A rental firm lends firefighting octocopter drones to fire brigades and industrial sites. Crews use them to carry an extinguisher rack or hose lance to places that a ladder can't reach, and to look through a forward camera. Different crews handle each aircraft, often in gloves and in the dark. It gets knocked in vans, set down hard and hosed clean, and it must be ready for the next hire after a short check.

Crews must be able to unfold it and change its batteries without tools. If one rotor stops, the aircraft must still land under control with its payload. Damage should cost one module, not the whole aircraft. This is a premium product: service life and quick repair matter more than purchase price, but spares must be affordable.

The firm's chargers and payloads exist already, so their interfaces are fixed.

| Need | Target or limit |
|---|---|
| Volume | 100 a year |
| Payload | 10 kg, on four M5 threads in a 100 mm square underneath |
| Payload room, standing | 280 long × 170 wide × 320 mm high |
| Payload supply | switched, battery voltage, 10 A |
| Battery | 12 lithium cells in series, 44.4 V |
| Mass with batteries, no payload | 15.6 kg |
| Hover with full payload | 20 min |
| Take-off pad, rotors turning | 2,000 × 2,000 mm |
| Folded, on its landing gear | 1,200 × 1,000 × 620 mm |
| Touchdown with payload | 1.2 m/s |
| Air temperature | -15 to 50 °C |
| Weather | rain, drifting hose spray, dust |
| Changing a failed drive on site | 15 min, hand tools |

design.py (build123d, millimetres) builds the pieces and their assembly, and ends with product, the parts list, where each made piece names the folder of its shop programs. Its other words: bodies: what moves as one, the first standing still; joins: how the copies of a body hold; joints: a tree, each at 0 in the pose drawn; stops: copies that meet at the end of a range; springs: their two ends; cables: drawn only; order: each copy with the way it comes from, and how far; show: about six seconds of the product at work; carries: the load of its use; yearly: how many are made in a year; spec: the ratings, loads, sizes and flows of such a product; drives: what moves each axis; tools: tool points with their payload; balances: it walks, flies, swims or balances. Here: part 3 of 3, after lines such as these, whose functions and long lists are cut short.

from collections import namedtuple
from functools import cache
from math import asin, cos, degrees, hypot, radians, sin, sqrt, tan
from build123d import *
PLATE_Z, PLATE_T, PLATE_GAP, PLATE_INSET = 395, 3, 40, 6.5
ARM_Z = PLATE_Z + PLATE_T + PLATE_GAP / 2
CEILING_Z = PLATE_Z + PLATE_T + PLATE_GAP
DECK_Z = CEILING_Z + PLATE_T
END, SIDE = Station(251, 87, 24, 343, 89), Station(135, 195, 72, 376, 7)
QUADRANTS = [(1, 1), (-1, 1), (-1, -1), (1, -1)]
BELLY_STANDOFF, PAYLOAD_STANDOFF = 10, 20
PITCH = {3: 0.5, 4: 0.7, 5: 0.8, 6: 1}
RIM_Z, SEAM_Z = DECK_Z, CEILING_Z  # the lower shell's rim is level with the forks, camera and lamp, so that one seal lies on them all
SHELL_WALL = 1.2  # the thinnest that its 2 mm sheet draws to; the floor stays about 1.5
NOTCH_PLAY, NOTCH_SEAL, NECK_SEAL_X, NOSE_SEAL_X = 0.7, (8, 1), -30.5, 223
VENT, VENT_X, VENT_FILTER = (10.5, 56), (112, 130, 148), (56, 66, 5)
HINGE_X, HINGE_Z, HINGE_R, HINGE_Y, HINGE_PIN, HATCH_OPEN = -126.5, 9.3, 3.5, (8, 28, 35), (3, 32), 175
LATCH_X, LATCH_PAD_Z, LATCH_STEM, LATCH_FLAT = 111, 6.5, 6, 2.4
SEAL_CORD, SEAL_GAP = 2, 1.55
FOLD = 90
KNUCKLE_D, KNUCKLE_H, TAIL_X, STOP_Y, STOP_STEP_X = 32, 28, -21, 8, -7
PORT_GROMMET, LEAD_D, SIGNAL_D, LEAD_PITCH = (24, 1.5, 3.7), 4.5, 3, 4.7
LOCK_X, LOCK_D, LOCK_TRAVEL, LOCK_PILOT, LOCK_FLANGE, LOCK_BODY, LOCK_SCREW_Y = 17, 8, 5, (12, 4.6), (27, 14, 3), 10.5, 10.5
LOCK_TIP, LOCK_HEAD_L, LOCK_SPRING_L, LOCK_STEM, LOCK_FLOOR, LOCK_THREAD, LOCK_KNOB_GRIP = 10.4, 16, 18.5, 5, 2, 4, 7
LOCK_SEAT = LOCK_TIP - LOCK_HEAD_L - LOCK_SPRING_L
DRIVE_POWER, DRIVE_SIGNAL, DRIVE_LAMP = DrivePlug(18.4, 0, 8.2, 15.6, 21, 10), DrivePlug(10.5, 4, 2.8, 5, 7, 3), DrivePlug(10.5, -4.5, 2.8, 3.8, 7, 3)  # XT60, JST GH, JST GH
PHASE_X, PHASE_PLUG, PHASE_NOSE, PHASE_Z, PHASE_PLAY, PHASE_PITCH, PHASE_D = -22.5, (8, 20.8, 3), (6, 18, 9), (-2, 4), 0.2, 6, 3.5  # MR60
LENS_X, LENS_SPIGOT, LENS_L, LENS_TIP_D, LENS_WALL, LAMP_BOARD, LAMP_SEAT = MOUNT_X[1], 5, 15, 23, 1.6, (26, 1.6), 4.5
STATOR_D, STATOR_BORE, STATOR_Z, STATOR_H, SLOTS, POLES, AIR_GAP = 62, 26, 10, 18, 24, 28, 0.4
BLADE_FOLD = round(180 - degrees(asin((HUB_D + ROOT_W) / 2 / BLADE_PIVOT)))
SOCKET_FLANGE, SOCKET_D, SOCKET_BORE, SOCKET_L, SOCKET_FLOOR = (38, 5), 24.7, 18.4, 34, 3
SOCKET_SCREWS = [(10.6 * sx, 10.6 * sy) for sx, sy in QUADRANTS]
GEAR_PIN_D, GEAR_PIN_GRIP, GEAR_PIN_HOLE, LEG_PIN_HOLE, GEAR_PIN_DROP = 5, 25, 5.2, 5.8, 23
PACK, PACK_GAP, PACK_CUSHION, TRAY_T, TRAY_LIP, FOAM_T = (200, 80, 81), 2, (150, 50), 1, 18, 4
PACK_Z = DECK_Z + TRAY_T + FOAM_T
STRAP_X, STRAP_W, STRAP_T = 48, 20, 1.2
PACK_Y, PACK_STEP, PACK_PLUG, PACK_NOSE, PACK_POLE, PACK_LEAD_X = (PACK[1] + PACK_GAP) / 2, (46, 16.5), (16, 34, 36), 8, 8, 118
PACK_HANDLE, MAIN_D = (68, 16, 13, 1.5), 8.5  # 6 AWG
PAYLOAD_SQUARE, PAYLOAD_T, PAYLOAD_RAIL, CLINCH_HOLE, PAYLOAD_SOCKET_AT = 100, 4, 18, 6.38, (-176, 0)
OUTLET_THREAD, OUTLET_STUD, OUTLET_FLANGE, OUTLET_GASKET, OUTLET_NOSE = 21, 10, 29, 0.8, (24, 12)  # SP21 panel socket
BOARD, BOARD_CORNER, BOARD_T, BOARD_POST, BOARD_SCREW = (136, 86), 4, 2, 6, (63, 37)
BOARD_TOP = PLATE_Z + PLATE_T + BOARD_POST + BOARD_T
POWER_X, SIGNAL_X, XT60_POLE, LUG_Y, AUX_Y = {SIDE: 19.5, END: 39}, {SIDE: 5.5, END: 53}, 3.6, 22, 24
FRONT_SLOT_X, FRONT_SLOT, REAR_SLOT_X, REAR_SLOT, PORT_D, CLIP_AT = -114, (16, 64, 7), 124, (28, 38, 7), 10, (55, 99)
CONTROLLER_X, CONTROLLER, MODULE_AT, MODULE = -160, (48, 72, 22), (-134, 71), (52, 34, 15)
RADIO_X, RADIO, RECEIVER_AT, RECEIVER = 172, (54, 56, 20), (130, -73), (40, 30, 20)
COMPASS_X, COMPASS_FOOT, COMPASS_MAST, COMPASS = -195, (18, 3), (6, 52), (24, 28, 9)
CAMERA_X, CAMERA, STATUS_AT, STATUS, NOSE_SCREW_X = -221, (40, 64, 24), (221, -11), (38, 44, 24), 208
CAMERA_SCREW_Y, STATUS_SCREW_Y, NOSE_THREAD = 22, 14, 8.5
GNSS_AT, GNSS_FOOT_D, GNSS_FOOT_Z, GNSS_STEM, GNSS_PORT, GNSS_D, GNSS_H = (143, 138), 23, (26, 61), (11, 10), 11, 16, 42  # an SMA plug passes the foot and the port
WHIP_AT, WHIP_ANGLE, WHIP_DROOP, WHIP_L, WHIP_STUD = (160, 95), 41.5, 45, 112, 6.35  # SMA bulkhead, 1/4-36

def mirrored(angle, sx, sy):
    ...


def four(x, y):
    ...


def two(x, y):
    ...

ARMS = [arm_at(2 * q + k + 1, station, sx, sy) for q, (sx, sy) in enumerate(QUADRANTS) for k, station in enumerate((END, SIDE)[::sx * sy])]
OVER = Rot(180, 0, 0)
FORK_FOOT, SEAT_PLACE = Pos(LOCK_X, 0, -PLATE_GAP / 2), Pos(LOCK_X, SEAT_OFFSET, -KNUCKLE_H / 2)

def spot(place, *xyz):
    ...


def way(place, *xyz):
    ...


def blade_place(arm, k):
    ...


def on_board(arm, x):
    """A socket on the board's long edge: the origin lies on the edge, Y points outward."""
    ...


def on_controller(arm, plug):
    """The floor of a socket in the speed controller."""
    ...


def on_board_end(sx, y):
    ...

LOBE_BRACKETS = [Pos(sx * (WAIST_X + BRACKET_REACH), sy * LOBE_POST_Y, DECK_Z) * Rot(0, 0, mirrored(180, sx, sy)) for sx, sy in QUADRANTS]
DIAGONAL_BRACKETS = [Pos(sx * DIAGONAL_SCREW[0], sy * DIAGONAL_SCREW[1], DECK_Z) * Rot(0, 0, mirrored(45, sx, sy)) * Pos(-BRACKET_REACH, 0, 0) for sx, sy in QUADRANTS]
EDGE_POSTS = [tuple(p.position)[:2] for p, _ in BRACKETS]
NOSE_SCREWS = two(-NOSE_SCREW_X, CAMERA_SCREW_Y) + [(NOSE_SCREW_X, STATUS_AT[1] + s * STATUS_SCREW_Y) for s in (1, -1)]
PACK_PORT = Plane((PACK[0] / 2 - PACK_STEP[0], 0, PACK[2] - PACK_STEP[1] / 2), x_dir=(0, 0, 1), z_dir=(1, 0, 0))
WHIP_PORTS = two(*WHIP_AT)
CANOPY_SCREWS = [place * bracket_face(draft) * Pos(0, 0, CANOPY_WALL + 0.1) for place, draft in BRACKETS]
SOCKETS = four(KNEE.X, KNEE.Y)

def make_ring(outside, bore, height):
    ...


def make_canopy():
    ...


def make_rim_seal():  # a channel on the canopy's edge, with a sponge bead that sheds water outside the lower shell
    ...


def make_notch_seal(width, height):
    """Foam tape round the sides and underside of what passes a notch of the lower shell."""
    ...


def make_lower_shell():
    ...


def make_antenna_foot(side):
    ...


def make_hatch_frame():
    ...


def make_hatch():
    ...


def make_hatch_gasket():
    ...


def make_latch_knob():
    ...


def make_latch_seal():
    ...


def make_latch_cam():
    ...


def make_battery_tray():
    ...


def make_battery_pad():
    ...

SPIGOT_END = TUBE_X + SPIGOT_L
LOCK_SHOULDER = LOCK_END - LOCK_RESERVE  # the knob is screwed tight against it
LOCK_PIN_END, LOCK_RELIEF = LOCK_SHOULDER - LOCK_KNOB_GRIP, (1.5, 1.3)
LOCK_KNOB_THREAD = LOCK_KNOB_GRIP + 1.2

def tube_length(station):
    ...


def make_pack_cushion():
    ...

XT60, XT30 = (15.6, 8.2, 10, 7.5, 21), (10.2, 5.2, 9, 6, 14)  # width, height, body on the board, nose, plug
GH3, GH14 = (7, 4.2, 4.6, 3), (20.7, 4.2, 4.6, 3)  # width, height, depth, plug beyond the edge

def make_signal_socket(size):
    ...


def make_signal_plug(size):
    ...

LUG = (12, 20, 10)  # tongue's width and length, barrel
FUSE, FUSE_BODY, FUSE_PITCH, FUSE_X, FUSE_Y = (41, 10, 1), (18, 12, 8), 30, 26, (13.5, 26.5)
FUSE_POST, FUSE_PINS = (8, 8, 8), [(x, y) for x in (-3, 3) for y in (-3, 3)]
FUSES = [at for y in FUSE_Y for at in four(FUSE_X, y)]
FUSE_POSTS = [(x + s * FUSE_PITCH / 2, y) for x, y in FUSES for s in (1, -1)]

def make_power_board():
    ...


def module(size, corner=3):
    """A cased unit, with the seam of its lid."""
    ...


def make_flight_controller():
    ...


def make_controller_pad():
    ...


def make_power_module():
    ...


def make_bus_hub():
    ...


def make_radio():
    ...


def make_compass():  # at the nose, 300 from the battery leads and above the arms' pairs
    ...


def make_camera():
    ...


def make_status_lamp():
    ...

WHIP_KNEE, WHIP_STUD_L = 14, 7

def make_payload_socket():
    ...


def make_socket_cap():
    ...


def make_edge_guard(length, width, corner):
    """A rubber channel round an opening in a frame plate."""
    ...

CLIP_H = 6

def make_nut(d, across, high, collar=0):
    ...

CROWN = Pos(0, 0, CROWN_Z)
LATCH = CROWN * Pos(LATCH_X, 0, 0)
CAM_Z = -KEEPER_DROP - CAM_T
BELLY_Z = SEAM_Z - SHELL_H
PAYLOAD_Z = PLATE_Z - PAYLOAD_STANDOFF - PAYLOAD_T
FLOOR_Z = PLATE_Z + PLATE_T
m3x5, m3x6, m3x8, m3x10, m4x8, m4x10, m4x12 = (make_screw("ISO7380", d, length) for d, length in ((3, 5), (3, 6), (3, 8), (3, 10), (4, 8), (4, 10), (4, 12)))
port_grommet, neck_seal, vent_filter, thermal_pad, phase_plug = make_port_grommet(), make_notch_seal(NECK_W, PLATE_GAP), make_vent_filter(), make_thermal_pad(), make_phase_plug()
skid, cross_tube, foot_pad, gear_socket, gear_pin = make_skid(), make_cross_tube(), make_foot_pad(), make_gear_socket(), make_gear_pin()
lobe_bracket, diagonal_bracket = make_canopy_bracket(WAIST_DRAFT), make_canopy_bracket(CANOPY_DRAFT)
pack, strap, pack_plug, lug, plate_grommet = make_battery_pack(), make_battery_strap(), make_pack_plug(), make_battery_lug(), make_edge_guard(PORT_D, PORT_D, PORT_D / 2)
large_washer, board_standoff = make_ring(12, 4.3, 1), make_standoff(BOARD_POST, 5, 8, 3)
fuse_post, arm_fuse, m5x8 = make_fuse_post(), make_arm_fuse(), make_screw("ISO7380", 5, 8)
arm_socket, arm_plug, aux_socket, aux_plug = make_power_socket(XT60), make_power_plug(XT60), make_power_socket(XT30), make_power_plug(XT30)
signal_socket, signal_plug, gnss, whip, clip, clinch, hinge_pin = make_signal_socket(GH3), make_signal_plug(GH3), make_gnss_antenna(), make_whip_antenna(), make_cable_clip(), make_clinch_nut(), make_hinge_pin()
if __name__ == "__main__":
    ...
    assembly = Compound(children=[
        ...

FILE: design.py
        *[Pos(x + u, y + v, FLOOR_Z) * m4x8 for x, y in SOCKETS for u, v in SOCKET_SCREWS],  # Socket screw, thread lock
        *[Pos(x, y, PLATE_Z - GEAR_PIN_DROP) * Rot(-90 * sy, 0, 0) * Pos(0, 0, SOCKET_D / 2) * gear_pin for (x, y), (_, sy) in zip(SOCKETS, QUADRANTS)],  # Gear pin

        Pos(0, 0, RIM_Z) * make_canopy(),  # Canopy-1
        Pos(0, 0, RIM_Z) * make_rim_seal(),  # Rim seal-1
        *[place * lobe_bracket for place in LOBE_BRACKETS],  # Lobe bracket
        *[place * diagonal_bracket for place in DIAGONAL_BRACKETS],  # Corner bracket
        *[place * m3x5 for place in CANOPY_SCREWS],  # Canopy screw, nylon patch
        Pos(0, 0, SEAM_Z) * OVER * make_lower_shell(),  # Lower shell-1
        *[Pos(s * VENT_X[1], 0, BELLY_Z + SHELL_WALL) * vent_filter for s in (1, -1)],  # Vent filter
        *[Pos(x, y, BELLY_Z) * OVER * make_ring(10, 4, 1) for x, y in EDGE_POSTS],  # Shell washer
        *[Pos(x, y, BELLY_Z - 0.8) * OVER * m4x8 for x, y in EDGE_POSTS],  # Shell screw, nylon patch
        CROWN * make_hatch_frame(),  # Hatch frame-1
        CROWN * make_hatch_gasket(),  # Hatch gasket-1
        CROWN * make_hatch(),  # Hatch-1
        *[CROWN * Pos(HINGE_X, s * HINGE_Y[2], HINGE_Z) * Rot(90 * s, 0, 0) * hinge_pin for s in (1, -1)],  # Hinge pin
        LATCH * Pos(0, 0, LATCH_PAD_Z + SEAL_GAP) * make_latch_knob(),  # Latch knob-1
        LATCH * Pos(0, 0, LATCH_PAD_Z + SEAL_GAP / 2) * make_latch_seal(),  # Latch seal-1
        LATCH * Pos(0, 0, CAM_Z) * make_latch_cam(),  # Latch cam-1
        LATCH * Pos(0, 0, CAM_Z - 0.5) * make_ring(7, 3.2, 0.5),  # Latch washer-1
        LATCH * Pos(0, 0, CAM_Z - 0.5) * OVER * m3x6,  # Latch screw, thread lock-1
        Pos(0, 0, RIM_Z) * make_antenna_foot(1),  # Right antenna foot-1
        Pos(0, 0, RIM_Z) * make_antenna_foot(-1),  # Left antenna foot-1
        *[Pos(x, y, RIM_Z + GNSS_FOOT_Z[1]) * gnss for x, y in two(*GNSS_AT)],  # GNSS antenna
        *[Pos(WHIP_AT[0], s * WHIP_AT[1], BELLY_Z) * Rot(0, 0, s * WHIP_ANGLE) * whip for s in (1, -1)],  # Whip antenna
        *[Pos(x, y, BELLY_Z + SHELL_WALL) * make_nut(WHIP_STUD, 8, 2) for x, y in two(*WHIP_AT)],  # Whip nut
        Pos(*PAYLOAD_SOCKET_AT, BELLY_Z - OUTLET_GASKET) * make_payload_socket(),  # Payload socket-1
        Pos(*PAYLOAD_SOCKET_AT, BELLY_Z) * OVER * make_ring(OUTLET_FLANGE - 1, OUTLET_THREAD, 1),  # Payload socket gasket-1
        Pos(*PAYLOAD_SOCKET_AT, BELLY_Z + SHELL_WALL) * make_nut(OUTLET_THREAD, 27, 4),  # Payload socket nut-1
        Pos(*PAYLOAD_SOCKET_AT, BELLY_Z - OUTLET_GASKET - OUTLET_NOSE[1]) * make_socket_cap(),  # Payload socket cap-1

        Pos(0, 0, DECK_Z) * make_battery_tray(),  # Battery tray-1
        Pos(0, 0, DECK_Z + TRAY_T) * make_battery_pad(),  # Battery pad-1
        *[Pos(x, y, PACK_Z) * pack for x, y in two(0, PACK_Y)],  # Battery pack
        Pos(0, 0, PACK_Z + (PACK[2] - PACK_STEP[1]) / 2) * make_pack_cushion(),  # Pack cushion-1
        *[Pos(s * STRAP_X, 0, CEILING_Z) * strap for s in (1, -1)],  # Battery strap
        *[Pos(x, y, PACK_Z) * PACK_PORT.location * pack_plug for x, y in two(0, PACK_Y)],  # Battery plug
        *[Pos(x, y, z) * plate_grommet for z in (CEILING_Z, PLATE_Z) for x, y in WHIP_PORTS],  # Plate grommet
        Pos(FRONT_SLOT_X, 0, CEILING_Z) * make_edge_guard(*FRONT_SLOT),  # Front edge guard-1
        Pos(REAR_SLOT_X, 0, CEILING_Z) * make_edge_guard(*REAR_SLOT),  # Rear edge guard-1
        Pos(0, 0, BOARD_TOP - BOARD_T) * make_power_board(),  # Power board-1
        *[Pos(x, y, FLOOR_Z) * OVER * board_standoff for x, y in four(*BOARD_SCREW)],  # Board post

        *[Pos(x, y, BOARD_TOP) * m3x6 for x, y in four(*BOARD_SCREW)],  # Board screw, thread lock
        *[Pos(x, y, PLATE_Z) * OVER * make_nut(3, 5.5, 2.4, 1.6) for x, y in four(*BOARD_SCREW)],  # Board nut
        *[on_board_end(1, s * LUG_Y) * lug for s in (1, -1)],  # Battery lug
        *[Pos(x, y, BOARD_TOP) * fuse_post for x, y in FUSE_POSTS],  # Fuse post
        *[Pos(x, y, BOARD_TOP + FUSE_POST[2]) * arm_fuse for x, y in FUSES],  # Arm fuse
        *[Pos(x, y, BOARD_TOP + FUSE_POST[2] + FUSE[2]) * m5x8 for x, y in FUSE_POSTS],  # Fuse screw, nylon patch
        *[on_board(a, POWER_X[a.station]) * arm_socket for a in ARMS],  # Arm socket
        *[on_board(a, POWER_X[a.station]) * arm_plug for a in ARMS],  # Arm plug
        *[on_board(a, SIGNAL_X[a.station]) * signal_socket for a in ARMS],  # Signal socket
        *[on_board(a, SIGNAL_X[a.station]) * signal_plug for a in ARMS],  # Signal plug
        on_board_end(-1, AUX_Y) * aux_socket,  # Auxiliary socket-1
        on_board_end(-1, AUX_Y) * aux_plug,  # Auxiliary plug-1
        on_board_end(-1, -AUX_Y) * arm_socket,  # Payload supply socket-1
        on_board_end(-1, -AUX_Y) * arm_plug,  # Payload supply plug-1
        on_board_end(-1, 0) * make_signal_socket(GH14),  # Harness socket-1
        on_board_end(-1, 0) * make_signal_plug(GH14),  # Harness plug-1
        Pos(CONTROLLER_X, 0, DECK_Z) * make_controller_pad(),  # Damping pad-1
        Pos(CONTROLLER_X, 0, DECK_Z + FOAM_T) * make_flight_controller(),  # Flight controller-1
        Pos(*MODULE_AT, DECK_Z) * make_power_module(),  # Power module-1
        Pos(MODULE_AT[0], -MODULE_AT[1], DECK_Z) * make_bus_hub(),  # CAN hub-1
        Pos(RADIO_X, 0, DECK_Z) * make_radio(),  # Radio-1
        Pos(*RECEIVER_AT, DECK_Z) * module(RECEIVER),  # GNSS receiver-1
        Pos(COMPASS_X, 0, DECK_Z) * make_compass(),  # Compass-1
        Pos(CAMERA_X, 0, CEILING_Z) * make_camera(),  # Camera-1
        Pos(*STATUS_AT, CEILING_Z) * make_status_lamp(),  # Status lamp-1
        Pos(-NOSE_SEAL_X, 0, CEILING_Z) * make_notch_seal(*CAMERA[1:]),  # Camera seal-1
        Pos(NOSE_SEAL_X, STATUS_AT[1], CEILING_Z) * make_notch_seal(*STATUS[1:]),  # Lamp seal-1
        *[Pos(x, y, DECK_Z) * m3x10 for x, y in NOSE_SCREWS],  # Deck screw, nylon patch
        *[Pos(x, y, DECK_Z) * clip for x, y in four(*CLIP_AT)],  # Cable clip
    ])


# ================================================================ Product
def made(folder, material, finish, **more):
    return {"folder": folder, "material": material, "finish": finish, **more}


def bought(name, material, finish, grams, **more):
    return {"bought": name, "material": material, "finish": finish, "grams": grams, **more}


def standard(name, finish="stainless steel"):
    return {"bought": name, "finish": finish}


def thread(male, d, start, end, pitch=None):
    start, end = ([0, 0, p] if isinstance(p, (int, float)) else list(p) for p in (start, end))
    return {"male": male, "d": d, "pitch": pitch or PITCH[d], "from": start, "to": end}


def of(piece, arm, per=1, skip=0):
    return [f"{piece}-{skip + per * (arm.n - 1) + k + 1}" for k in range(per)]


def each(piece, count):
    return [f"{piece}-{k + 1}" for k in range(count)]


def tube_of(arm):
    return f"{'Short' if arm.station is END else 'Long'} arm tube-{(arm.n + 1) // 2}"


def blades_of(arm):
    return [f"Propeller blade {'CW' if arm.hangs else 'CCW'}-{2 * ((arm.n - 1) // 2) + k}" for k in (1, 2)]


ALU, SHEET, LAMINATE = "aluminium 6061-T6", "aluminium 5052-H32", "phenolic laminate"
RED, BLACK, GREY, CASE = "#ee2408", "#141416 anodised", "#3c3d40 anodised", "#202226 plastic"
MOTOR = "frameless brushless outrunner motor 6218, 150 rpm/V, 50 V, 900 W continuous, 2400 W peak, 24N28P, sensorless"
LARGE_WASHER = bought("large washer ISO 7093 M4, 4.3 x 12 x 1", "stainless steel", "stainless steel", 0.8)
FOAM_TAPE = "self-adhesive EPDM foam tape 8 x 1"
pieces = {
    "Lower plate": made("lower_plate", LAMINATE, "#1c1c1e plastic"),
    "Deck plate": made("deck_plate", LAMINATE, "#1c1c1e plastic"),
    "Spacer": bought("hexagon spacer M4 x 40, female both ends", "aluminium", BLACK, 3.8, threads=[thread(False, 4, 0, -12), thread(False, 4, -PLATE_GAP, 12 - PLATE_GAP)]),
    "Spacer screw, thread lock": standard("ISO7380 M4x12"),
    "Shell standoff": bought("hexagon standoff M4 x 10, male and female", "aluminium", BLACK, 1.2, threads=[thread(True, 4, 0, 8), thread(False, 4, -BELLY_STANDOFF, 7 - BELLY_STANDOFF)]),
    "Payload standoff": bought("hexagon standoff M4 x 20, male and female", "stainless steel", "stainless steel", 6.5, threads=[thread(True, 4, 0, 8), thread(False, 4, -PAYLOAD_STANDOFF, 10 - PAYLOAD_STANDOFF)]),
    "Payload plate": made("payload_plate", ALU, BLACK),
    "Payload nut": standard("CLINCH M5"),
    "Payload screw, thread lock": standard("ISO7380 M4x10"),
    "Fork": made("fork", ALU, "aluminium"),
    "Port grommet": bought("split sealing grommet 20 for three leads", "rubber EPDM", "black rubber", 2),
    "Neck seal": bought(f"{FOAM_TAPE}, 115 long", "foam", "black foam", 0.2),
    "Fork screw, thread lock": standard("ISO7380 M4x10"),
    "Knuckle": made("knuckle", ALU, BLACK),
    "Pivot bush": bought("flanged plain bearing 8 x 10 x 7, fibre-filled polymer, 80 MPa", "PA6-GF30", "#55585c plastic", 0.4),
    "Pivot screw": bought("shoulder screw ISO 7379 8 x 40, M6, 12.9 zinc flake", "alloy steel 42CrMo4", "zinc steel", 23, threads=[thread(True, 6, -PLATE_GAP, -PLATE_GAP - 11)]),
    "Pivot shim": bought("shim ring DIN 988 8 x 14 x 1", "stainless steel", "stainless steel", 0.8),  # keeps the nut off the shoulder, so that it draws the cheeks together
    "Pivot washer": standard("ISO7089 M6"),
    "Pivot nut": standard("ISO7040 M6"),
    "Pivot cap": made("pivot_cap", "PA6-GF30", "#38383a plastic"),
    "Cap screw": standard("TAPPING 2.9x8"),
    "Lock seat": made("lock_seat", "stainless steel 304", "stainless steel"),
    "Lock barrel": made("lock_barrel", ALU, BLACK),
    "Lock screw, thread lock": standard("ISO7380 M3x8"),
    "Lock pin": made("lock_pin", "stainless steel 420", "stainless steel", threads=[thread(True, LOCK_THREAD, LOCK_PIN_END, LOCK_SHOULDER - LOCK_RELIEF[1])]),
    "Lock spring": made("lock_spring", "stainless steel 304", "stainless steel"),
    "Lock knob": made("lock_knob", ALU, RED + " anodised", threads=[thread(False, LOCK_THREAD, 0, -LOCK_KNOB_THREAD)]),
    "Short arm tube": bought(f"carbon fibre tube 30 x 27 x {tube_length(END)}, cut and drilled", "carbon fibre", "#0e0e10 plastic", 66),
    "Long arm tube": bought(f"carbon fibre tube 30 x 27 x {tube_length(SIDE)}, cut and drilled", "carbon fibre", "#0e0e10 plastic", 73),
    "Tube screw, thread lock": standard("ISO7380 M3x5"),
    "Motor mount": made("motor_mount", ALU, GREY),
    "Tube clamp": made("tube_clamp", "aluminium 6063-T6", GREY),
    "Clamp screw, thread lock": standard("ISO4762 M3x16"),
    "Key screw, thread lock": standard("ISO7380 M3x6"),
    "Thermal pad": bought("thermal pad 48 x 34 x 0.5, 3 W/mK, adhesive on both faces", "thermal pad", "#9aa0a8 plastic", 2),
    "Speed controller": bought("brushless motor driver (ESC), potted, field oriented, sensorless, 12-14S 50 V 80 A, with XT60, MR60 and JST GH sockets", "aluminium", "#26282c paint", 72),
    "Drive plug": bought("XT60H-F plug 60 A", "PA6", "#e8b400 plastic", 4),
    "Throttle plug": bought("JST GH 3-way plug", "PA6", "white plastic", 0.1),
    "Lamp plug": bought("JST GH 2-way plug", "PA6", "white plastic", 0.1),
    "Mount lid": made("mount_lid", SHEET, "#77797d anodised"),
    "Lid screw, thread lock": standard("ISO7380 M3x6"),
    "Tip lens": made("tip_lens", "PC", "clear"),
    "Tip lamp": bought("LED navigation lamp board, potted, 5 V 0.5 W", "FR4", "white plastic", 3),
    "Strobe": bought("anti-collision strobe, self-powered, self-adhesive", "PC", "#101012 plastic", 6),
    "Motor base": made("motor_base", ALU, GREY),
    "Motor screw, thread lock": standard("ISO4762 M3x10"),
    "Stator": bought(MOTOR, "electrical steel", "copper", 225),
    "Phase plug": bought("MR60 3-pole plug 60 A", "PA6", "#e8b400 plastic", 4),
    "Wave washer": bought("wave spring washer for a 22 mm bearing, two nested turns, 21.6 x 18, free height 1.9, 80 N at 1.1", "stainless spring steel 301", "stainless steel", 0.5),
    "Bearing outer ring": standard("BEARING 6900"),  # each sealed bearing is bought whole and drawn as its two rings
    "Bearing inner ring": standard("BEARING 6900"),
    "Bearing circlip": bought("internal circlip DIN 472 22 x 1", "stainless steel", "stainless steel", 1.1, flexible=True),
    "Bearing spacer": made("bearing_spacer", ALU, "aluminium"),
    "Motor shaft": made("motor_shaft", "stainless steel 420", "stainless steel"),
    "Shaft washer": LARGE_WASHER,
    "Shaft screw, thread lock": standard("ISO7380 M4x10"),
    "Motor bell": made("motor_bell", ALU, GREY),
    "Magnet ring": bought(MOTOR, "steel", "#141416 paint", 100),
    "Propeller hub": made("propeller_hub", ALU, GREY),
    "Friction washer": bought("PTFE shim washer 8 x 20 x 0.5", "PTFE", "white plastic", 0.3),
    "Propeller blade CW": bought("folding propeller blade 24 x 8 inch, clockwise, carbon-filled nylon", "PA6-GF30", "#101012 plastic", 36),
    "Propeller blade CCW": bought("folding propeller blade 24 x 8 inch, anticlockwise, carbon-filled nylon", "PA6-GF30", "#101012 plastic", 36),
    "Hub plate": made("hub_plate", ALU, GREY),
    "Post washer": LARGE_WASHER,
    "Post screw, thread lock": standard("ISO7380 M4x10"),
    "Hub screw, thread lock": standard("ISO4762 M3x20"),
    "Skid": made("skid", ALU, "#0c0c0e paint"),
    "Cross tube": made("cross_tube", ALU, "#0c0c0e paint"),
    "Foot pad": made("foot_pad", "rubber EPDM", "black rubber"),
    "Gear socket": made("gear_socket", ALU, BLACK),
    "Socket screw, thread lock": standard("ISO7380 M4x8"),
    "Gear pin": bought("ball-lock pin 5 x 25 with push button", "stainless steel", "stainless steel", 10),
    "Canopy": made("canopy", "ASA", RED + " plastic"),
    "Rim seal": bought("EPDM sponge edge seal for a 1.5 mm edge, 1500 long", "foam", "black foam", 20),
    "Lobe bracket": made("lobe_bracket", SHEET, "aluminium"),
    "Corner bracket": made("corner_bracket", SHEET, "aluminium"),
    "Canopy screw, nylon patch": standard("ISO7380 M3x5"),
    "Lower shell": made("lower_shell", "ASA", RED + " plastic"),
    "Vent filter": bought("open-cell filter foam 56 x 66 x 5, 30 ppi, with adhesive border", "foam", "black foam", 0.6),
    "Shell washer": bought("EPDM sealing washer 4 x 10 x 1", "rubber EPDM", "black rubber", 0.1),
    "Shell screw, nylon patch": standard("ISO7380 M4x8"),
    "Hatch frame": made("hatch_frame", "PA12", "#b02818 paint"),
    "Hatch gasket": bought("self-adhesive EPDM foam sealing strip 2 x 3, soft, 12 kPa at 25 %", "foam", "black foam", 1),
    "Hatch": made("hatch", "PA12", RED + " paint"),
    "Hinge pin": standard("ISO2338 3x32"),
    "Latch knob": made("latch_knob", ALU, "aluminium"),
    "Latch seal": standard("ORING 6x2", "black rubber") | {"material": "rubber EPDM"},  # seals the stem and gives the knob its friction
    "Latch cam": made("latch_cam", "stainless steel 304", "stainless steel"),
    "Latch washer": standard("ISO7089 M3"),
    "Latch screw, thread lock": standard("ISO7380 M3x6"),
    "Right antenna foot": made("right_antenna_foot", "PA12", "#3c3d40 paint"),
    "Left antenna foot": made("left_antenna_foot", "PA12", "#3c3d40 paint"),
    "GNSS antenna": bought("helical GNSS antenna with SMA lead", "ABS", "#101012 plastic", 12),
    "Whip antenna": bought("2.4 GHz whip antenna with SMA bulkhead and MMCX lead", "TPE", "#101012 plastic", 9, threads=[thread(True, WHIP_STUD, 0, WHIP_STUD_L, 0.706)]),
    "Whip nut": bought("SMA bulkhead nut 1/4-36, toothed", "brass", "brass", 0.4, threads=[thread(False, WHIP_STUD, 0, 2, 0.706)]),
    "Payload socket": bought("SP21 5-pole panel socket 500 V 30 A, IP68", "PA6", "#18181a plastic", 16, threads=[thread(True, OUTLET_THREAD, 0, OUTLET_STUD, 1)]),  # switched supply, ground, trigger, CAN high and low
    "Payload socket gasket": bought("flat gasket 21 x 28 x 1", "silicone", "black rubber", 0.3),
    "Payload socket nut": bought("panel nut M21 x 1", "PA6", "#18181a plastic", 1.3, threads=[thread(False, OUTLET_THREAD, 0, 4, 1)]),
    "Payload socket cap": bought("push-on sealing cap for SP21", "silicone", "black rubber", 2.6),
    "Battery tray": made("battery_tray", SHEET, "aluminium"),
    "Battery pad": made("battery_pad", "foam", "black foam"),
    "Battery pack": bought("semi-solid lithium-ion battery pack, shrink-wrapped, 6S 22.2 V 33 Ah 733 Wh 10 C, with handle, thermistor, protection board (BMS for packs in series, CAN isolated to 500 V) and QS10 socket", "PVC", "#3a4658 plastic", 2600),
    "Pack cushion": bought("self-adhesive foam pad 150 x 50 x 2", "foam", "black foam", 1.5),
    "Battery strap": bought("hook and loop strap 20 x 700", "fabric", "#c02018 fabric", 9, flexible=True),  # opened, its ends hang out over the hatch's sills
    "Plate grommet": bought("open grommet 7 x 10 for 3 mm plate", "rubber EPDM", "black rubber", 0.5),
    "Front edge guard": bought("edge guard channel for 3 mm plate, 150 long", "rubber EPDM", "black rubber", 2.5),
    "Rear edge guard": bought("edge guard channel for 3 mm plate, 120 long", "silicone", "black rubber", 2),
    "Battery plug": bought("QS10 anti-spark plug with signal pins, 180 A, 300 A for 10 s", "PA6", "#e8b400 plastic", 30),
    "Power board": made("power_board", "FR4", "green"),
    "Board post": bought("hexagon standoff M3 x 6, male and female", "stainless steel", "stainless steel", 1.4, threads=[thread(True, 3, 0, 8), thread(False, 3, -BOARD_POST, 5 - BOARD_POST)]),
    "Board screw, thread lock": standard("ISO7380 M3x6"),
    "Board nut": standard("ISO10511 M3"),
    "Battery lug": bought("copper board terminal with nine solder pins, for 6 AWG, 180 A", "copper", "copper", 8),
    "Fuse post": bought("threaded board terminal M5, 8 x 8 x 8, with four solder pins, 80 A", "brass", "brass", 3.1, threads=[thread(False, 5, FUSE_POST[2], 0)]),
    "Arm fuse": bought("bolt-down fuse 80 A, 58 V, 41 x 12, for M5 screws 30 apart, breaks 1500 A", "PA6", "white plastic", 5),
    "Fuse screw, nylon patch": standard("ISO7380 M5x8"),
    "Arm socket": bought("XT60PW-F board socket 60 A", "PA6", "#e8b400 plastic", 4.5),  # 60 A at peak, 30 A lasting
    "Arm plug": bought("XT60H-M plug 60 A", "PA6", "#e8b400 plastic", 4),
    "Signal socket": bought("JST GH 3-way board socket", "PA6", "white plastic", 0.2),
    "Signal plug": bought("JST GH 3-way plug", "PA6", "white plastic", 0.1),
    "Auxiliary socket": bought("XT30PW-F board socket 15 A", "PA6", "#e8b400 plastic", 1.5),
    "Auxiliary plug": bought("XT30U-M plug 15 A", "PA6", "#e8b400 plastic", 1.2),
    "Payload supply socket": bought("XT60PW-F board socket 60 A", "PA6", "#e8b400 plastic", 4.5),  # 30 A lasting, above its 16 A fuse
    "Payload supply plug": bought("XT60H-M plug 60 A", "PA6", "#e8b400 plastic", 4),
    "Harness socket": bought("JST GH 14-way board socket", "PA6", "white plastic", 0.5),
    "Harness plug": bought("JST GH 14-way plug", "PA6", "white plastic", 0.3),
    "Damping pad": bought("self-adhesive damping foam pad 42 x 66 x 4", "foam", "black foam", 2),
    "Flight controller": bought("flight controller with gyroscopes, accelerometers and barometer, 5 V 2.5 W", "aluminium", "#33363c paint", 87),
    "Power module": bought("power module, 12-14S in, 5 V 3 A and 12 V 3 A out", "aluminium", "#26282c paint", 41),
    "CAN hub": bought("CAN bus hub, cased circuit board, 5 V 0.2 W", "ABS", CASE, 22),
    "Radio": bought("radio and video link 2.4 GHz, 12 V 8 W, with fan", "aluminium", "#26282c paint", 74),
    "GNSS receiver": bought("dual-antenna GNSS receiver with CAN pass-through, 5 V 1 W", "ABS", CASE, 28),
    "Compass": bought("CAN compass (magnetometer) on a self-adhesive nylon mast, 5 V 0.2 W", "PA6", CASE, 12),
    "Camera": bought("pilot's camera with search lights, 12 V 4 W", "ABS", "#303134 plastic", 55, threads=[thread(False, 3, (x, y, 0), (x, y, -NOSE_THREAD)) for x, y in two(-NOSE_SCREW_X - CAMERA_X, CAMERA_SCREW_Y)]),
    "Status lamp": bought("LED status lamp with USB port, 5 V 1 W", "PC", "#c8c8c6 plastic", 20, threads=[thread(False, 3, (x, y, 0), (x, y, -NOSE_THREAD)) for x, y in two(NOSE_SCREW_X - STATUS_AT[0], STATUS_SCREW_Y)]),
    "Camera seal": bought(f"{FOAM_TAPE}, 113 long", "foam", "black foam", 0.2),
    "Lamp seal": bought(f"{FOAM_TAPE}, 93 long", "foam", "black foam", 0.2),
    "Deck screw, nylon patch": standard("ISO7380 M3x10"),
    "Cable clip": bought("self-adhesive cable clip 4 mm", "PA6", "white plastic", 0.6),
}


def stowed(arm):
    """Hub across the arm, blades folded back along it, lock pulled."""
    sense = 1 - 2 * arm.hangs
    across = (mirrored(arm.station.angle, arm.sx, arm.sy) + 90 - mirrored(arm.station.propeller, arm.sx, arm.sy) + 90) % 180 - 90
    left = (way(arm.root, 1, 0, 0).cross(way(arm.rotor, 1, 0, 0)).Z > 0) * 2 - 1
    return {f"rotor {arm.n}": sense * across, f"blade {arm.n}a": 90 * left, f"blade {arm.n}b": -90 * left, f"lock {arm.n}": LOCK_TRAVEL}


DRIVE_PLUGS = ("Drive plug", "Throttle plug", "Lamp plug")
bodies, joins, joints, stops, springs, drives = {"frame": []}, [], [], [], [], []
for a in ARMS:
    n, ahead = a.n, ARMS[a.n % 8]
    arm, rotor, lock = f"arm {n}", f"rotor {n}", f"lock {n}"
    the = lambda *names: [f"{name}-{n}" for name in names]
    bodies[arm] = [tube_of(a), *the("Knuckle", "Lock seat", "Tube screw, thread lock", "Motor mount", "Tube clamp", "Key screw, thread lock", "Thermal pad", "Speed controller", "Mount lid", "Tip lens", "Tip lamp"),
                   *the("Motor base", "Stator", "Wave washer", "Bearing circlip", "Phase plug", *DRIVE_PLUGS),
                   *of("Pivot bush", a, 2), *of("Clamp screw, thread lock", a, 4), *of("Lid screw, thread lock", a, 2), *of("Motor screw, thread lock", a, 4), *of("Bearing outer ring", a, 2)]
    bodies[rotor] = [*the("Motor bell", "Magnet ring", "Motor shaft", "Bearing spacer", "Shaft washer", "Shaft screw, thread lock", "Propeller hub", "Hub plate"),
                     *of("Bearing inner ring", a, 2), *of("Friction washer", a, 4), *of("Post washer", a, 2), *of("Post screw, thread lock", a, 2), *of("Hub screw, thread lock", a, 4)]
    bodies[lock] = the("Lock pin", "Lock knob")
    joins += [[bush, f"Knuckle-{n}", "press"] for bush in of("Pivot bush", a, 2)] + [[of("Bearing outer ring", a, 2)[0], f"Motor base-{n}", "press"], [*the("Bearing circlip", "Motor base"), "snap"]]
    joins += [[*the("Lock seat", "Knuckle"), "press"], [*the("Port grommet", "Fork"), "press"], [*the("Neck seal", "Fork"), "glue"],
              [*the("Lock knob", "Lock pin"), "glue"]]  # high-strength thread lock
    joins += [[*the(plug, "Speed controller"), "press"] for plug in ("Phase plug", *DRIVE_PLUGS)]  # sprung contacts, and latches on the small plugs
    joins += [[tube_of(a), f"Knuckle-{n}", "glue"], [f"Motor mount-{n}", tube_of(a), "clamp"], [f"Tube clamp-{n}", tube_of(a), "clamp"],
              [*the("Thermal pad", "Motor mount"), "glue"], [*the("Speed controller", "Thermal pad"), "glue"], [*the("Phase plug", "Motor base"), "glue"],
              [*the("Tip lens", "Motor mount"), "glue"], [*the("Tip lamp", "Tip lens"), "glue"],
              [*the("Motor shaft", "Motor bell"), "press"],  # it only centres: the shaft screw clamps the bell between the shaft's head and the bearings
              [*the("Stator", "Motor base"), "glue"], [*the("Magnet ring", "Motor bell"), "glue"]]  # retaining compound, to 180 C; each finished bell is balanced with putty to G2.5
    joints += [
        {"name": f"fold {n}", "type": "hinge", "on": "frame", "moves": arm, "at": a.root.position, "axis": [0, 0, 1], "range": [0, FOLD],
         "after": {**stowed(a), **stowed(ahead), **stowed(ARMS[(n + 1) % 8]), f"fold {ahead.n}": FOLD / 2}, "holds_by": the("Lock pin", "Lock seat")},  # open; folded, the same pin stands in the knuckle's notch
        {"name": lock, "type": "slide", "on": "frame", "moves": lock, "at": spot(a.root * FORK_FOOT, 0, 0, 0), "axis": [0, 0, -1], "range": [0, LOCK_TRAVEL]},
        {"name": rotor, "type": "hinge", "on": arm, "moves": rotor, "at": spot(a.motor, 0, 0, STATOR_Z + STATOR_H / 2), "axis": way(a.motor, 0, 0, 1)}]
    stops += [{"joint": f"fold {n}", "at": at, "between": the("Knuckle", "Fork")} for at in (0, FOLD)]
    stops += [{"joint": lock, "at": 0, "between": the("Lock pin", "Lock seat")}, {"joint": lock, "at": LOCK_TRAVEL, "between": the("Lock pin", "Lock barrel")}]
    springs.append({"copy": f"Lock spring-{n}", "from": ["frame", spot(a.root * FORK_FOOT, 0, 0, LOCK_SEAT)], "to": [lock, spot(a.root * FORK_FOOT, 0, 0, LOCK_SEAT + LOCK_SPRING_L)]})
    drives.append({"joint": rotor, "by": the("Stator", "Magnet ring"), "rated": 1.6, "peak": 3.3, "speed": 5700 * 6})
    for k, blade in enumerate(blades_of(a)):
        name = f"blade {n}{'ab'[k]}"
        bodies[name] = [blade]
        joints.append({"name": name, "type": "hinge", "on": rotor, "moves": name, "at": blade_place(a, k).position, "axis": [0, 0, 1], "range": [-BLADE_FOLD, BLADE_FOLD],
                       "holds_by": [of("Friction washer", a, 4)[2 + k], blade]})
        stops += [{"joint": name, "at": s * BLADE_FOLD, "between": [blade, f"Propeller hub-{n}"]} for s in (1, -1)]

bodies["arm 2"].append("Strobe-1")
bodies["hatch"] = ["Hatch-1", "Latch seal-1"]
bodies["latch"] = ["Latch knob-1", "Latch cam-1", "Latch washer-1", "Latch screw, thread lock-1"]
joints += [
    {"name": "hatch", "type": "hinge", "on": "frame", "moves": "hatch", "at": spot(CROWN, HINGE_X, 0, HINGE_Z), "axis": [0, -1, 0], "range": [0, HATCH_OPEN], "after": {"latch": 90}, "holds_by": ["Latch cam-1", "Hatch frame-1"]},  # shut; open, it lies almost flat over the nose, out of the wind
    {"name": "latch", "type": "hinge", "on": "hatch", "moves": "latch", "at": LATCH.position, "axis": [0, 0, 1], "range": [0, 90], "holds_by": ["Latch seal-1", "Latch knob-1"]}]
stops += [{"joint": "hatch", "at": HATCH_OPEN, "between": ["Hatch-1", "Hatch frame-1"]}] + [{"joint": "latch", "at": at, "between": ["Latch cam-1", "Hatch-1"]} for at in (0, 90)]

BOARD_PARTS = each("Battery lug", 2) + each("Arm socket", 8) + each("Signal socket", 8) + ["Auxiliary socket-1", "Payload supply socket-1", "Harness socket-1"] + each("Fuse post", 16)
DECK_GUARDS, LOWER_GUARDS = each("Plate grommet", 2) + ["Front edge guard-1", "Rear edge guard-1"], each("Plate grommet", 4)[2:]
DECK_UNITS = ["Damping pad-1", "Power module-1", "CAN hub-1", "Radio-1", "GNSS receiver-1", *each("Cable clip", 4)]
joins += [[part, "Power board-1", "solder"] for part in BOARD_PARTS] + [[unit, "Deck plate-1", "glue"] for unit in DECK_UNITS + ["Compass-1"]]
joins += [[f"{kind} plug-{k}", f"{kind} socket-{k}", "press"] for kind, count in (("Arm", 8), ("Signal", 8), ("Auxiliary", 1), ("Payload supply", 1), ("Harness", 1)) for k in range(1, count + 1)]  # sprung contacts, and latches on the small plugs
joins += [[plug, pack, "press"] for plug, pack in zip(each("Battery plug", 2), each("Battery pack", 2))]  # sprung contacts
joins += [[guard, "Deck plate-1", "snap"] for guard in DECK_GUARDS] + [[guard, "Lower plate-1", "snap"] for guard in LOWER_GUARDS]
joins += [["Payload socket cap-1", "Payload socket-1", "press"]]
joins += [[cross, skid, "weld"] for cross in each("Cross tube", 2) for skid in each("Skid", 2)]  # TIG, in a jig
joins += [[f"Foot pad-{k + 1}", f"Skid-{k // 2 + 1}", "glue"] for k in range(4)] + [[pin, "Hatch frame-1", "glue"] for pin in each("Hinge pin", 2)]
joins += [[pin, socket, "snap"] for pin, socket in zip(each("Gear pin", 4), each("Gear socket", 4))]  # its balls lock behind the socket until its button is pushed
joins += [[nut, "Payload plate-1", "press"] for nut in each("Payload nut", 4)]  # self-clinching: the plate flows into the shank's undercut, and the load pulls the nut onto the plate
joins += [[strap, pack, "tie"] for strap in each("Battery strap", 2) for pack in each("Battery pack", 2)]  # drawn tight through a buckle and closed by hook and loop
joins += [[*pair, "glue"] for pair in (
    ("Flight controller-1", "Damping pad-1"), ("Battery pad-1", "Battery tray-1"), ("Pack cushion-1", "Battery pack-1"), ("Hatch frame-1", "Canopy-1"), ("Hatch gasket-1", "Hatch frame-1"), ("Strobe-1", "Tip lens-2"),
    ("Rim seal-1", "Canopy-1"), ("Camera seal-1", "Camera-1"), ("Lamp seal-1", "Status lamp-1"), ("Vent filter-1", "Lower shell-1"), ("Vent filter-2", "Lower shell-1"),
    ("Right antenna foot-1", "Canopy-1"), ("Left antenna foot-1", "Canopy-1"), ("GNSS antenna-1", "Right antenna foot-1"), ("GNSS antenna-2", "Left antenna foot-1"))]


# ---------------------------------------------------------------- Cables
def cable(d, colour, *corners):
    """Straight runs between corners, bent at 3.2 diameters. A corner is a point on the frame, or (body, point)."""
    owners, points = zip(*[(c[0], Vector(c[1])) if isinstance(c, tuple) and isinstance(c[0], str) else ("frame", Vector(c)) for c in corners])
    runs = [(q - p).normalized() for p, q in zip(points, points[1:])]
    through = [(owners[0], points[0], runs[0])]
    for body, p, before, after in zip(owners[1:], points[1:], runs, runs[1:]):
        half, radius = radians(before.get_angle(after)) / 2, 3.2 * d
        middle = (body, p + (after - before).normalized() * radius * (1 / cos(half) - 1), (before + after).normalized())
        through += [middle] if half < 0.1 else [(body, p - before * radius * tan(half), before), *[middle] * (half > 0.4), (body, p + after * radius * tan(half), after)]
    through.append((owners[-1], points[-1], runs[-1]))
    return {"d": d, "finish": f"{colour} rubber", "through": [[body, [round(v, 2) for v in p], [round(v, 4) for v in t]] for body, p, t in through]}


def arm_cables(a):
    """The harness has a plug at each end. It is laid from the hinge, into the fork and into the tube, before the two are pinned together."""
    arm, power, signal = f"arm {a.n}", on_board(a, POWER_X[a.station]), on_board(a, SIGNAL_X[a.station])
    leads = [(LEAD_D, "red", spot(power, -XT60_POLE, XT60[4], XT60[1] / 2), 1), (LEAD_D, "black", spot(power, XT60_POLE, XT60[4], XT60[1] / 2), -1), (SIGNAL_D, "white", spot(signal, 0, GH3[3], GH3[1] / 2), 0)]
    tail = lambda plug, y=0: spot(on_controller(a, plug), 0, y, -plug.length)
    harness = []
    for (d, colour, start, level), lane in zip(sorted(leads, key=lambda lead: -abs(lead[2].X)), (70, 79, 84.5) if a.station is END else (91, 96.5, 101.5)):
        z = LEAD_PITCH * level
        if a.station is END:
            approach = [(a.sx * (66 + (lane - 70)), a.sy * lane, (start.Z + ARM_Z + z) / 2), spot(a.root, -105, 0, z)]
        else:
            approach = [spot(a.root, (lane - SIDE.y) / sin(radians(SIDE.angle)), 0, z)]
        plug, y, low = (DRIVE_POWER, XT60_POLE * level, -8.6) if level else (DRIVE_SIGNAL, 0, 2)
        harness.append(cable(d, colour, start, (start.X, a.sy * lane, start.Z), *approach, spot(a.root, -52, 0, z), spot(a.root, TAIL_X, 0, z),
                             (arm, spot(a.root, 0, 8, z)), (arm, spot(a.root, 23, 0, z)), (arm, spot(a.root, SPIGOT_END + 20, 0, 1.5 * z)),
                             (arm, spot(a.drive, -150, 6 * level, 0)), (arm, spot(a.drive, -60, plug.y + y, low)), (arm, spot(a.drive, plug.x, plug.y + y, low)), (arm, tail(plug, y))))
    for k, colour in enumerate(("blue", "yellow", "orange")):
        harness.append(cable(PHASE_D, colour, *[(arm, spot(a.motor, PHASE_X, (k - 1) * PHASE_PITCH, z)) for z in (PHASE_Z[1], STATOR_Z - 2)]))
    lamp = [(DRIVE_LAMP.x, DRIVE_LAMP.y, 8), (DRIVE_LAMP.x, -9.5, -2), (LENS_X + LAMP_SEAT - LAMP_BOARD[1], -9.5, -2)]
    return harness + [cable(1.5, "black", (arm, tail(DRIVE_LAMP)), *[(arm, spot(a.drive, *p)) for p in lamp])]


def body_cables():
    (mx, my), edge = MODULE_AT, BOARD[0] / 2
    lug_z, aux_z, supply_z, loft_z, deck_z = BOARD_TOP + LUG[2] / 2 + 0.3, BOARD_TOP + XT30[1] / 2, BOARD_TOP + XT60[1] / 2, CEILING_Z - 11, DECK_Z + CLIP_H
    plug_x, plug_z, rear = PACK_PORT.origin.X + PACK_PLUG[2], PACK_Z + PACK_PORT.origin.Z, CONTROLLER_X + CONTROLLER[0] / 2
    near, far, radio_x, side, slot = my - MODULE[1] / 2, my + MODULE[1] / 2, RADIO_X - RADIO[0] / 2, CLIP_AT[1], FRONT_SLOT_X
    link, lead, pair, riser = PACK_Y - PACK_POLE, PACK_Y + PACK_POLE, MAIN_D / 2 + 0.3, REAR_SLOT_X + 8
    outlet_x, outlet_z = PAYLOAD_SOCKET_AT[0], BELLY_Z + OUTLET_STUD - OUTLET_GASKET
    run = [cable(MAIN_D, "black", (plug_x, link, plug_z), (PACK_LEAD_X, link, plug_z), (PACK_LEAD_X, -link, plug_z), (plug_x, -link, plug_z))]
    for s, colour in ((1, "red"), (-1, "black")):  # the battery leads close up and go down as a pair; each plug's signal pins join the CAN bus
        run.append(cable(MAIN_D, colour, (plug_x, s * lead, plug_z), (PACK_LEAD_X, s * lead, plug_z), (PACK_LEAD_X, s * pair, DECK_Z + 30), (PACK_LEAD_X, s * pair, lug_z), (edge + 13, s * LUG_Y, lug_z), (edge + 1, s * LUG_Y, lug_z)))
        x, y, low = RECEIVER_AT[0] + 3 * s - 1, s * PACK_Y, DECK_Z + 32
        run.append(cable(2, "blue", (plug_x, y, plug_z + 5), (x, y, plug_z + 5), (x, y, low), (x, RECEIVER_AT[1], low), (x, RECEIVER_AT[1], DECK_Z + RECEIVER[2])))
    run += [
        cable(4, "red", (-edge - XT30[4], AUX_Y, aux_z), (slot, AUX_Y, aux_z), (slot, AUX_Y, deck_z + 3), (slot, near, deck_z + 3)),
        # The payload's two leads pass the lower plate's window, with slack to let the belly down
        cable(4, "red", (-edge - XT60[4], -AUX_Y, supply_z), (-125, -AUX_Y, supply_z), (-132, 22, aux_z + 4), (outlet_x + 12, 26, aux_z + 10), (outlet_x, -3, aux_z + 10), (outlet_x, -3, outlet_z)),
        cable(3, "yellow", (rear, 12, deck_z + 8), (slot, 12, deck_z + 8), (slot, 12, loft_z - 4), (-134, -30, loft_z - 4), (outlet_x + 24, -30, aux_z - 2), (outlet_x + 6, 0, aux_z - 2), (outlet_x + 4, 3, outlet_z)),
        cable(4.5, "white", (-edge - GH14[3], 0, BOARD_TOP + 2.4), (slot, 0, BOARD_TOP + 2.4), (slot, 0, deck_z + 8), (rear, 0, deck_z + 8)),
        *[cable(3, "black", (mx - 16, s * near, deck_z + 4), (mx - 16, s * CONTROLLER[1] / 2, deck_z + 4)) for s in (1, -1)],
        cable(3, "black", (COMPASS_X, -COMPASS_MAST[0] / 2, deck_z + 2), (COMPASS_X, -my + 20, deck_z + 2), (COMPASS_X + 20, -my, deck_z + 2), (mx - MODULE[0] / 2, -my, deck_z + 2)),
        cable(3, "black", (rear, -12, deck_z + 8), (slot, -12, deck_z + 8), (slot, -12, loft_z), (60, -14, loft_z), (riser, -14, loft_z), (riser, -14, deck_z + 4), (radio_x, -14, deck_z + 4)),
        cable(3, "black", (CAMERA_X + CAMERA[0] / 2, 18, loft_z), (-90, 18, loft_z), (60, 14, loft_z), (riser, 14, loft_z), (riser, 14, deck_z + 4), (radio_x, 14, deck_z + 4)),
        cable(3, "red", (mx, far, deck_z), (mx, side, deck_z), (110, side, deck_z), (radio_x + 7, 60, deck_z), (radio_x + 7, RADIO[1] / 2, deck_z))]
    for s, colour in ((1, "red"), (-1, "black")):
        run.append(cable(2, colour, *[(x, y, loft_z + s) for x, y in ((STATUS_AT[0] - STATUS[0] / 2, STATUS_AT[1]), (180, STATUS_AT[1]), (150, -AUX_Y), (slot + s, -AUX_Y))], (slot + s, -AUX_Y, deck_z + 2), (slot + s, -near, deck_z + 2)))
        run.append(cable(2, colour, *[(x, y, deck_z + s) for x, y in ((mx, -far), (mx, -side), (120, -side), (120, RECEIVER_AT[1] - RECEIVER[1] / 2))]))
        (wx, wy), (gx, gy), high = WHIP_AT, GNSS_AT, DECK_Z + RECEIVER[2] - 4  # the antennas' leads have slack to lift the canopy or lower the belly and unplug them
        run.append(cable(1.8, "black", (wx, s * wy, BELLY_Z + WHIP_STUD_L), (wx, s * wy, DECK_Z + 34), (wx - 25, s * 60, DECK_Z + 46), (wx + 6, s * 50, DECK_Z + 34), (wx + 6, s * 50, deck_z + 6), (wx + 6, s * RADIO[1] / 2, deck_z + 6)))
        run.append(cable(1.8, "black", (gx, s * gy, RIM_Z + GNSS_FOOT_Z[1] - GNSS_STEM[1]), (gx, s * gy, high + 6), (100, s * 122, high + 6), (112, s * 92, DECK_Z + 62), (gx - 3, s * 112, high), (gx - 3, RECEIVER_AT[1] + s * RECEIVER[1] / 2, high)))
    return run


# Rails
#   44.4 V (50.4 V full), 89 A in loaded hover: two 6S packs in series -> anti-spark plugs under the hatch, which are the isolator -> 6 AWG silicone leads -> shunts on the power board
#     the flight controller holds the draw to 150 A, and to 250 A for ten seconds, which lifts 2.0 times the takeoff weight; no main fuse or switch can cut all the rotors in flight
#     eight 80 A fuses -> XT60 outputs, 11 A in loaded hover and 54 A peak each -> two 12 AWG wires through fork, knuckle and tube -> XT60 -> 80 A speed controller -> MR60 -> stator
#     5 A fuse -> XT30 -> power module;  16 A fuse -> high-side switch, off until the flight controller turns it on -> XT60 -> two 16 AWG ETFE wires -> payload socket, 10 A (11.4 A on full packs).  All fuses break 1500 A
#   5 V, 3 A, from the power module: flight controller, and through it the CAN hub, compass, GNSS receiver and status lamp
#   12 V, 3 A, from the power module: radio with its fan, and through it the camera
#   5 V, 0.1 A, from each speed controller: its tip lamp
# Signals
#   flight controller -> 14-way harness -> power board -> eight 3-way leads -> speed controllers; the harness also switches the payload's supply, and brings back battery current and voltage
#   flight controller -> trigger (PWM) and CAN -> payload socket;  flight controller -> radio -> two whips;  camera -> radio
#   CAN hub -> compass;  CAN hub -> GNSS receiver with its two helical antennas -> the packs' boards, which report each cell's voltage and temperature; their CAN ports are isolated, as the upper pack stands on the lower one's plus
#   A loaded flight warms the packs by about 32 K: the aircraft arms only with packs up to 28 C, warns at 55 C and lands at 60 C.
#   The motors have no brake or encoder. The guarded stop switch is on the remote control: it makes the flight controller cut all eight drives.
# Each arm's three leads run in a braided sleeve from the port grommet into the tube
cables = [lead for a in ARMS for lead in arm_cables(a)] + body_cables()  # signal, lamp and auxiliary leads are drawn as one sheath round their cores


# ---------------------------------------------------------------- Order of assembly
def put(copies, direction=None, travel=None, **more):
    step = {"put": [copies] if isinstance(copies, str) else copies, **more}
    return {**step, "from": [round(v, 6) for v in direction], "travel": travel} if direction else step


def group(name, *steps):
    return {"group": name, "steps": list(steps)}


ABOVE, BELOW = (0, 0, 1), (0, 0, -1)

def bench_work(a):
    n, out, up, down = a.n, way(a.root, 1, 0, 0), way(a.drive, 0, 0, 1), way(a.drive, 0, 0, -1)
    outer, inner, bushes, washers = of("Bearing outer ring", a, 2), of("Bearing inner ring", a, 2), of("Pivot bush", a, 2), of("Friction washer", a, 4)
    return [
        group(f"bell {n}", put(f"Motor bell-{n}"), put(f"Motor shaft-{n}", up, 40), put(f"Magnet ring-{n}", down, 30)),
        group(f"motor {n}", put(f"Motor base-{n}"), put([outer[0], inner[0]], down, 15), put(f"Bearing circlip-{n}", down, 10), put(f"Bearing spacer-{n}", up, 22), put(f"Wave washer-{n}", up, 10), put([outer[1], inner[1]], up, 10),
              put([f"Stator-{n}", f"Phase plug-{n}"], up, 45),
              put(f"@bell {n}", up, 35), put(f"Shaft washer-{n}", down, 10), put(f"Shaft screw, thread lock-{n}", down, 18)),
        group(f"drive {n}", put(f"Motor mount-{n}"), put(f"Thermal pad-{n}", up, 25), put(f"Speed controller-{n}", up, 25), put(f"Mount lid-{n}", up, 10), put(of("Lid screw, thread lock", a, 2), up, 10), put(f"@motor {n}", up, 15), put(of("Motor screw, thread lock", a, 4), down, 30)),
        group(f"lamp {n}", put(f"Tip lens-{n}"), put(f"Tip lamp-{n}", -out, 15)),
        group(f"propeller {n}", put(f"Propeller hub-{n}"), put(washers[:2], up, 15), put(blades_of(a), up, 18), put(washers[2:], up, 8), put(f"Hub plate-{n}", up, 8), put(of("Post washer", a, 2), up, 5), put(of("Post screw, thread lock", a, 2), up, 14)),
        group(f"lock {n}", put(f"Lock barrel-{n}"), put(f"Lock spring-{n}", ABOVE, 32), put(f"Lock pin-{n}", ABOVE, 45), put(f"Lock knob-{n}", BELOW, 10)),
        group(f"boom {n}", put(f"Knuckle-{n}"), put(bushes[0], ABOVE, 10), put(bushes[1], BELOW, 10), put(f"Lock seat-{n}", BELOW, 10), put(tube_of(a), out, 50), put(f"Tube screw, thread lock-{n}", BELOW, 8)),
        group(f"arm {n}", put(f"Fork-{n}"), put(f"@boom {n}", out, 50), put(f"Pivot screw-{n}", ABOVE, 55), put(f"Pivot shim-{n}", BELOW, 15), put(f"Pivot washer-{n}", BELOW, 15), put(f"Pivot nut-{n}", BELOW, 15),
              put(f"Pivot cap-{n}", ABOVE, 10), put(of("Cap screw", a, 2), BELOW, 50), put(f"@lock {n}", BELOW, 15), put(of("Lock screw, thread lock", a, 2), BELOW, 45),
              put(f"Port grommet-{n}", -out, 45), put(f"Neck seal-{n}", BELOW, 45))]


def fit_drive(a):
    """The drive's three plugs go in from the open saddle, and the clamp covers them: five screws change a drive."""
    n, up, down = a.n, way(a.drive, 0, 0, 1), way(a.drive, 0, 0, -1)
    return [put(f"@drive {n}", up, 25), put([f"{plug}-{n}" for plug in DRIVE_PLUGS], down, 30),
            put(f"Tube clamp-{n}", down, 25), put(f"Key screw, thread lock-{n}", down, 10), put(of("Clamp screw, thread lock", a, 4), down, 20), put(f"@lamp {n}", way(a.root, 1, 0, 0), 15)]


def plugs(sy):
    return [copy for a in ARMS if a.sy == sy for copy in of("Arm plug", a) + of("Signal plug", a)]


order = [
    *[step for a in ARMS for step in bench_work(a)],
    group("board", put("Power board-1"), put(BOARD_PARTS, ABOVE, 10), put(each("Arm fuse", 8), ABOVE, 10), put(each("Fuse screw, nylon patch", 16), ABOVE, 12)),
    group("deck", put("Deck plate-1"), put(DECK_GUARDS, ABOVE, 8), put(["Camera-1", "Status lamp-1"], BELOW, 10), put(each("Deck screw, nylon patch", 4), ABOVE, 12), put(["Camera seal-1", "Lamp seal-1"], BELOW, 30)),
    group("belly", put("Lower shell-1"), put("Payload socket gasket-1", BELOW, 5), put([*each("Whip antenna", 2), "Payload socket-1"], BELOW, 12),
          put([*each("Whip nut", 2), "Payload socket nut-1", *each("Vent filter", 2)], ABOVE, 60), put("Payload socket cap-1", BELOW, 10)),
    group("payload plate", put("Payload plate-1"), put(each("Payload nut", 4), ABOVE, 5)),
    group("gear", put("Skid-1"), put(each("Cross tube", 2), (0, -1, 0), 20), put("Skid-2", (0, -1, 0), 20), put(each("Foot pad", 4), BELOW, 10)),
    group("canopy", put("Canopy-1"), put("Rim seal-1", BELOW, 10), put("Hatch frame-1", ABOVE, 30), put("Hatch gasket-1", ABOVE, 30), put("Hatch-1", ABOVE, 35), put("Hinge pin-1", (0, 1, 0), 35), put("Hinge pin-2", (0, -1, 0), 35),
          put("Latch seal-1", ABOVE, 10), put("Latch knob-1", ABOVE, 25), put("Latch cam-1", BELOW, 100), put("Latch washer-1", BELOW, 100), put("Latch screw, thread lock-1", BELOW, 100),
          put(["Right antenna foot-1", "Left antenna foot-1"], ABOVE, 40), put(each("GNSS antenna", 2), ABOVE, 15)),
    put("Lower plate-1"), put(LOWER_GUARDS, ABOVE, 8), put(each("Gear socket", 4), BELOW, 10), put(each("Socket screw, thread lock", 16), ABOVE, 12),
    put(each("Board post", 4), ABOVE, 10), put(each("Board nut", 4), BELOW, 10), put("@board", ABOVE, 10), put(each("Board screw, thread lock", 4), ABOVE, 10),
    put(each("Spacer", 14), ABOVE, 10), put(each("Shell standoff", 8) + each("Payload standoff", 4) + each("Spacer screw, thread lock", 16)[14:], BELOW, 14),
    *[step for a in ARMS for step in (put(f"@arm {a.n}", ABOVE, 60), put(of("Fork screw, thread lock", a, 4), BELOW, 14))],
    put(plugs(1), (0, 1, 0), 12), put(plugs(-1), (0, -1, 0), 12), put(["Auxiliary plug-1", "Payload supply plug-1", "Harness plug-1"], (-1, 0, 0), 12),
    put("@deck", ABOVE, 35), put(each("Fork screw, thread lock", 64)[32:], ABOVE, 14),
    put("@belly", BELOW, 70), put(each("Shell washer", 8), BELOW, 5), put(each("Shell screw, nylon patch", 8), BELOW, 12),
    put(["Battery tray-1", *each("Lobe bracket", 4), *each("Corner bracket", 4)], ABOVE, 10), put(each("Spacer screw, thread lock", 14), ABOVE, 25),
    put([*DECK_UNITS, "Battery pad-1"], ABOVE, 25), put("Flight controller-1", ABOVE, 20), put("Compass-1", ABOVE, 30),
    put("@payload plate", BELOW, 10), put(each("Payload screw, thread lock", 4), BELOW, 14),
    put("@gear", BELOW, 40), put(each("Gear pin", 4)[:2], (0, 1, 0), 35), put(each("Gear pin", 4)[2:], (0, -1, 0), 35),
    *[step for a in ARMS for step in fit_drive(a)], put("Strobe-1", way(ARMS[1].root, 1, 0, 0), 10),
    put("Battery pack-1", ABOVE, 30), put("Pack cushion-1", (0, -1, 0), 10), put("Battery pack-2", ABOVE, 30), put(each("Battery strap", 2), in_place="threaded"), put(each("Battery plug", 2), (1, 0, 0), 12),
    put("@canopy", ABOVE, 100), *[put(f"Canopy screw, nylon patch-{k + 1}", way(place, 0, 0, 1), 10) for k, place in enumerate(CANOPY_SCREWS)],
    *[step for a in ARMS for step in (put(f"@propeller {a.n}", way(a.hub, 0, 0, 1), 15), put(of("Hub screw, thread lock", a, 4), way(a.hub, 0, 0, 1), 25))]]

SPIN = 6 * 360
PACKED = {name: value + SPIN * name.startswith("rotor") for a in ARMS for name, value in stowed(a).items()}

product = {
    "name": "Firefighting octocopter drone",
    "yearly": 100,
    "pieces": pieces,
    "bodies": bodies,
    "joins": joins,
    "joints": joints,
    "stops": stops,
    "springs": springs,
    "drives": drives,
    "tools": [{"on": "Payload plate-1", "at": [0, 0, PAYLOAD_Z], "payload_kg": 10}],
    "balances": True,
    "carries": [{"on": ["Payload plate-1"], "newtons": 98}],
    "cables": cables,
    "order": order,
    "show": [
        {"light": True, "seconds": 0.2},
        {"move": {f"rotor {a.n}": SPIN for a in ARMS}, "seconds": 3, "steady": True},
        {"move": {**PACKED, "latch": 90}, "seconds": 0.8},
        {"move": {**{f"fold {a.n}": FOLD for a in ARMS}, "hatch": HATCH_OPEN}, "seconds": 1.2},
        {"move": {f"lock {a.n}": 0 for a in ARMS}, "seconds": 0.3},
        {"move": {f"lock {a.n}": LOCK_TRAVEL for a in ARMS}, "seconds": 0.2},
        {"move": {**{f"fold {a.n}": 0 for a in ARMS}, "hatch": 0}, "seconds": 1},
        {"move": {**{name: SPIN * name.startswith("rotor") for name in PACKED}, "latch": 0}, "seconds": 0.6}],
    "spec": {"grams": 15600,
             "volts": 44.4, "watts": 3500, "run_hours": 0.33,  # in loaded hover; the watts are an estimate
             "celsius": [-15, 50], "use": "outdoor", "rpm": 5700,
             "mates": [["Payload plate-1", "holes 100"]]},
}
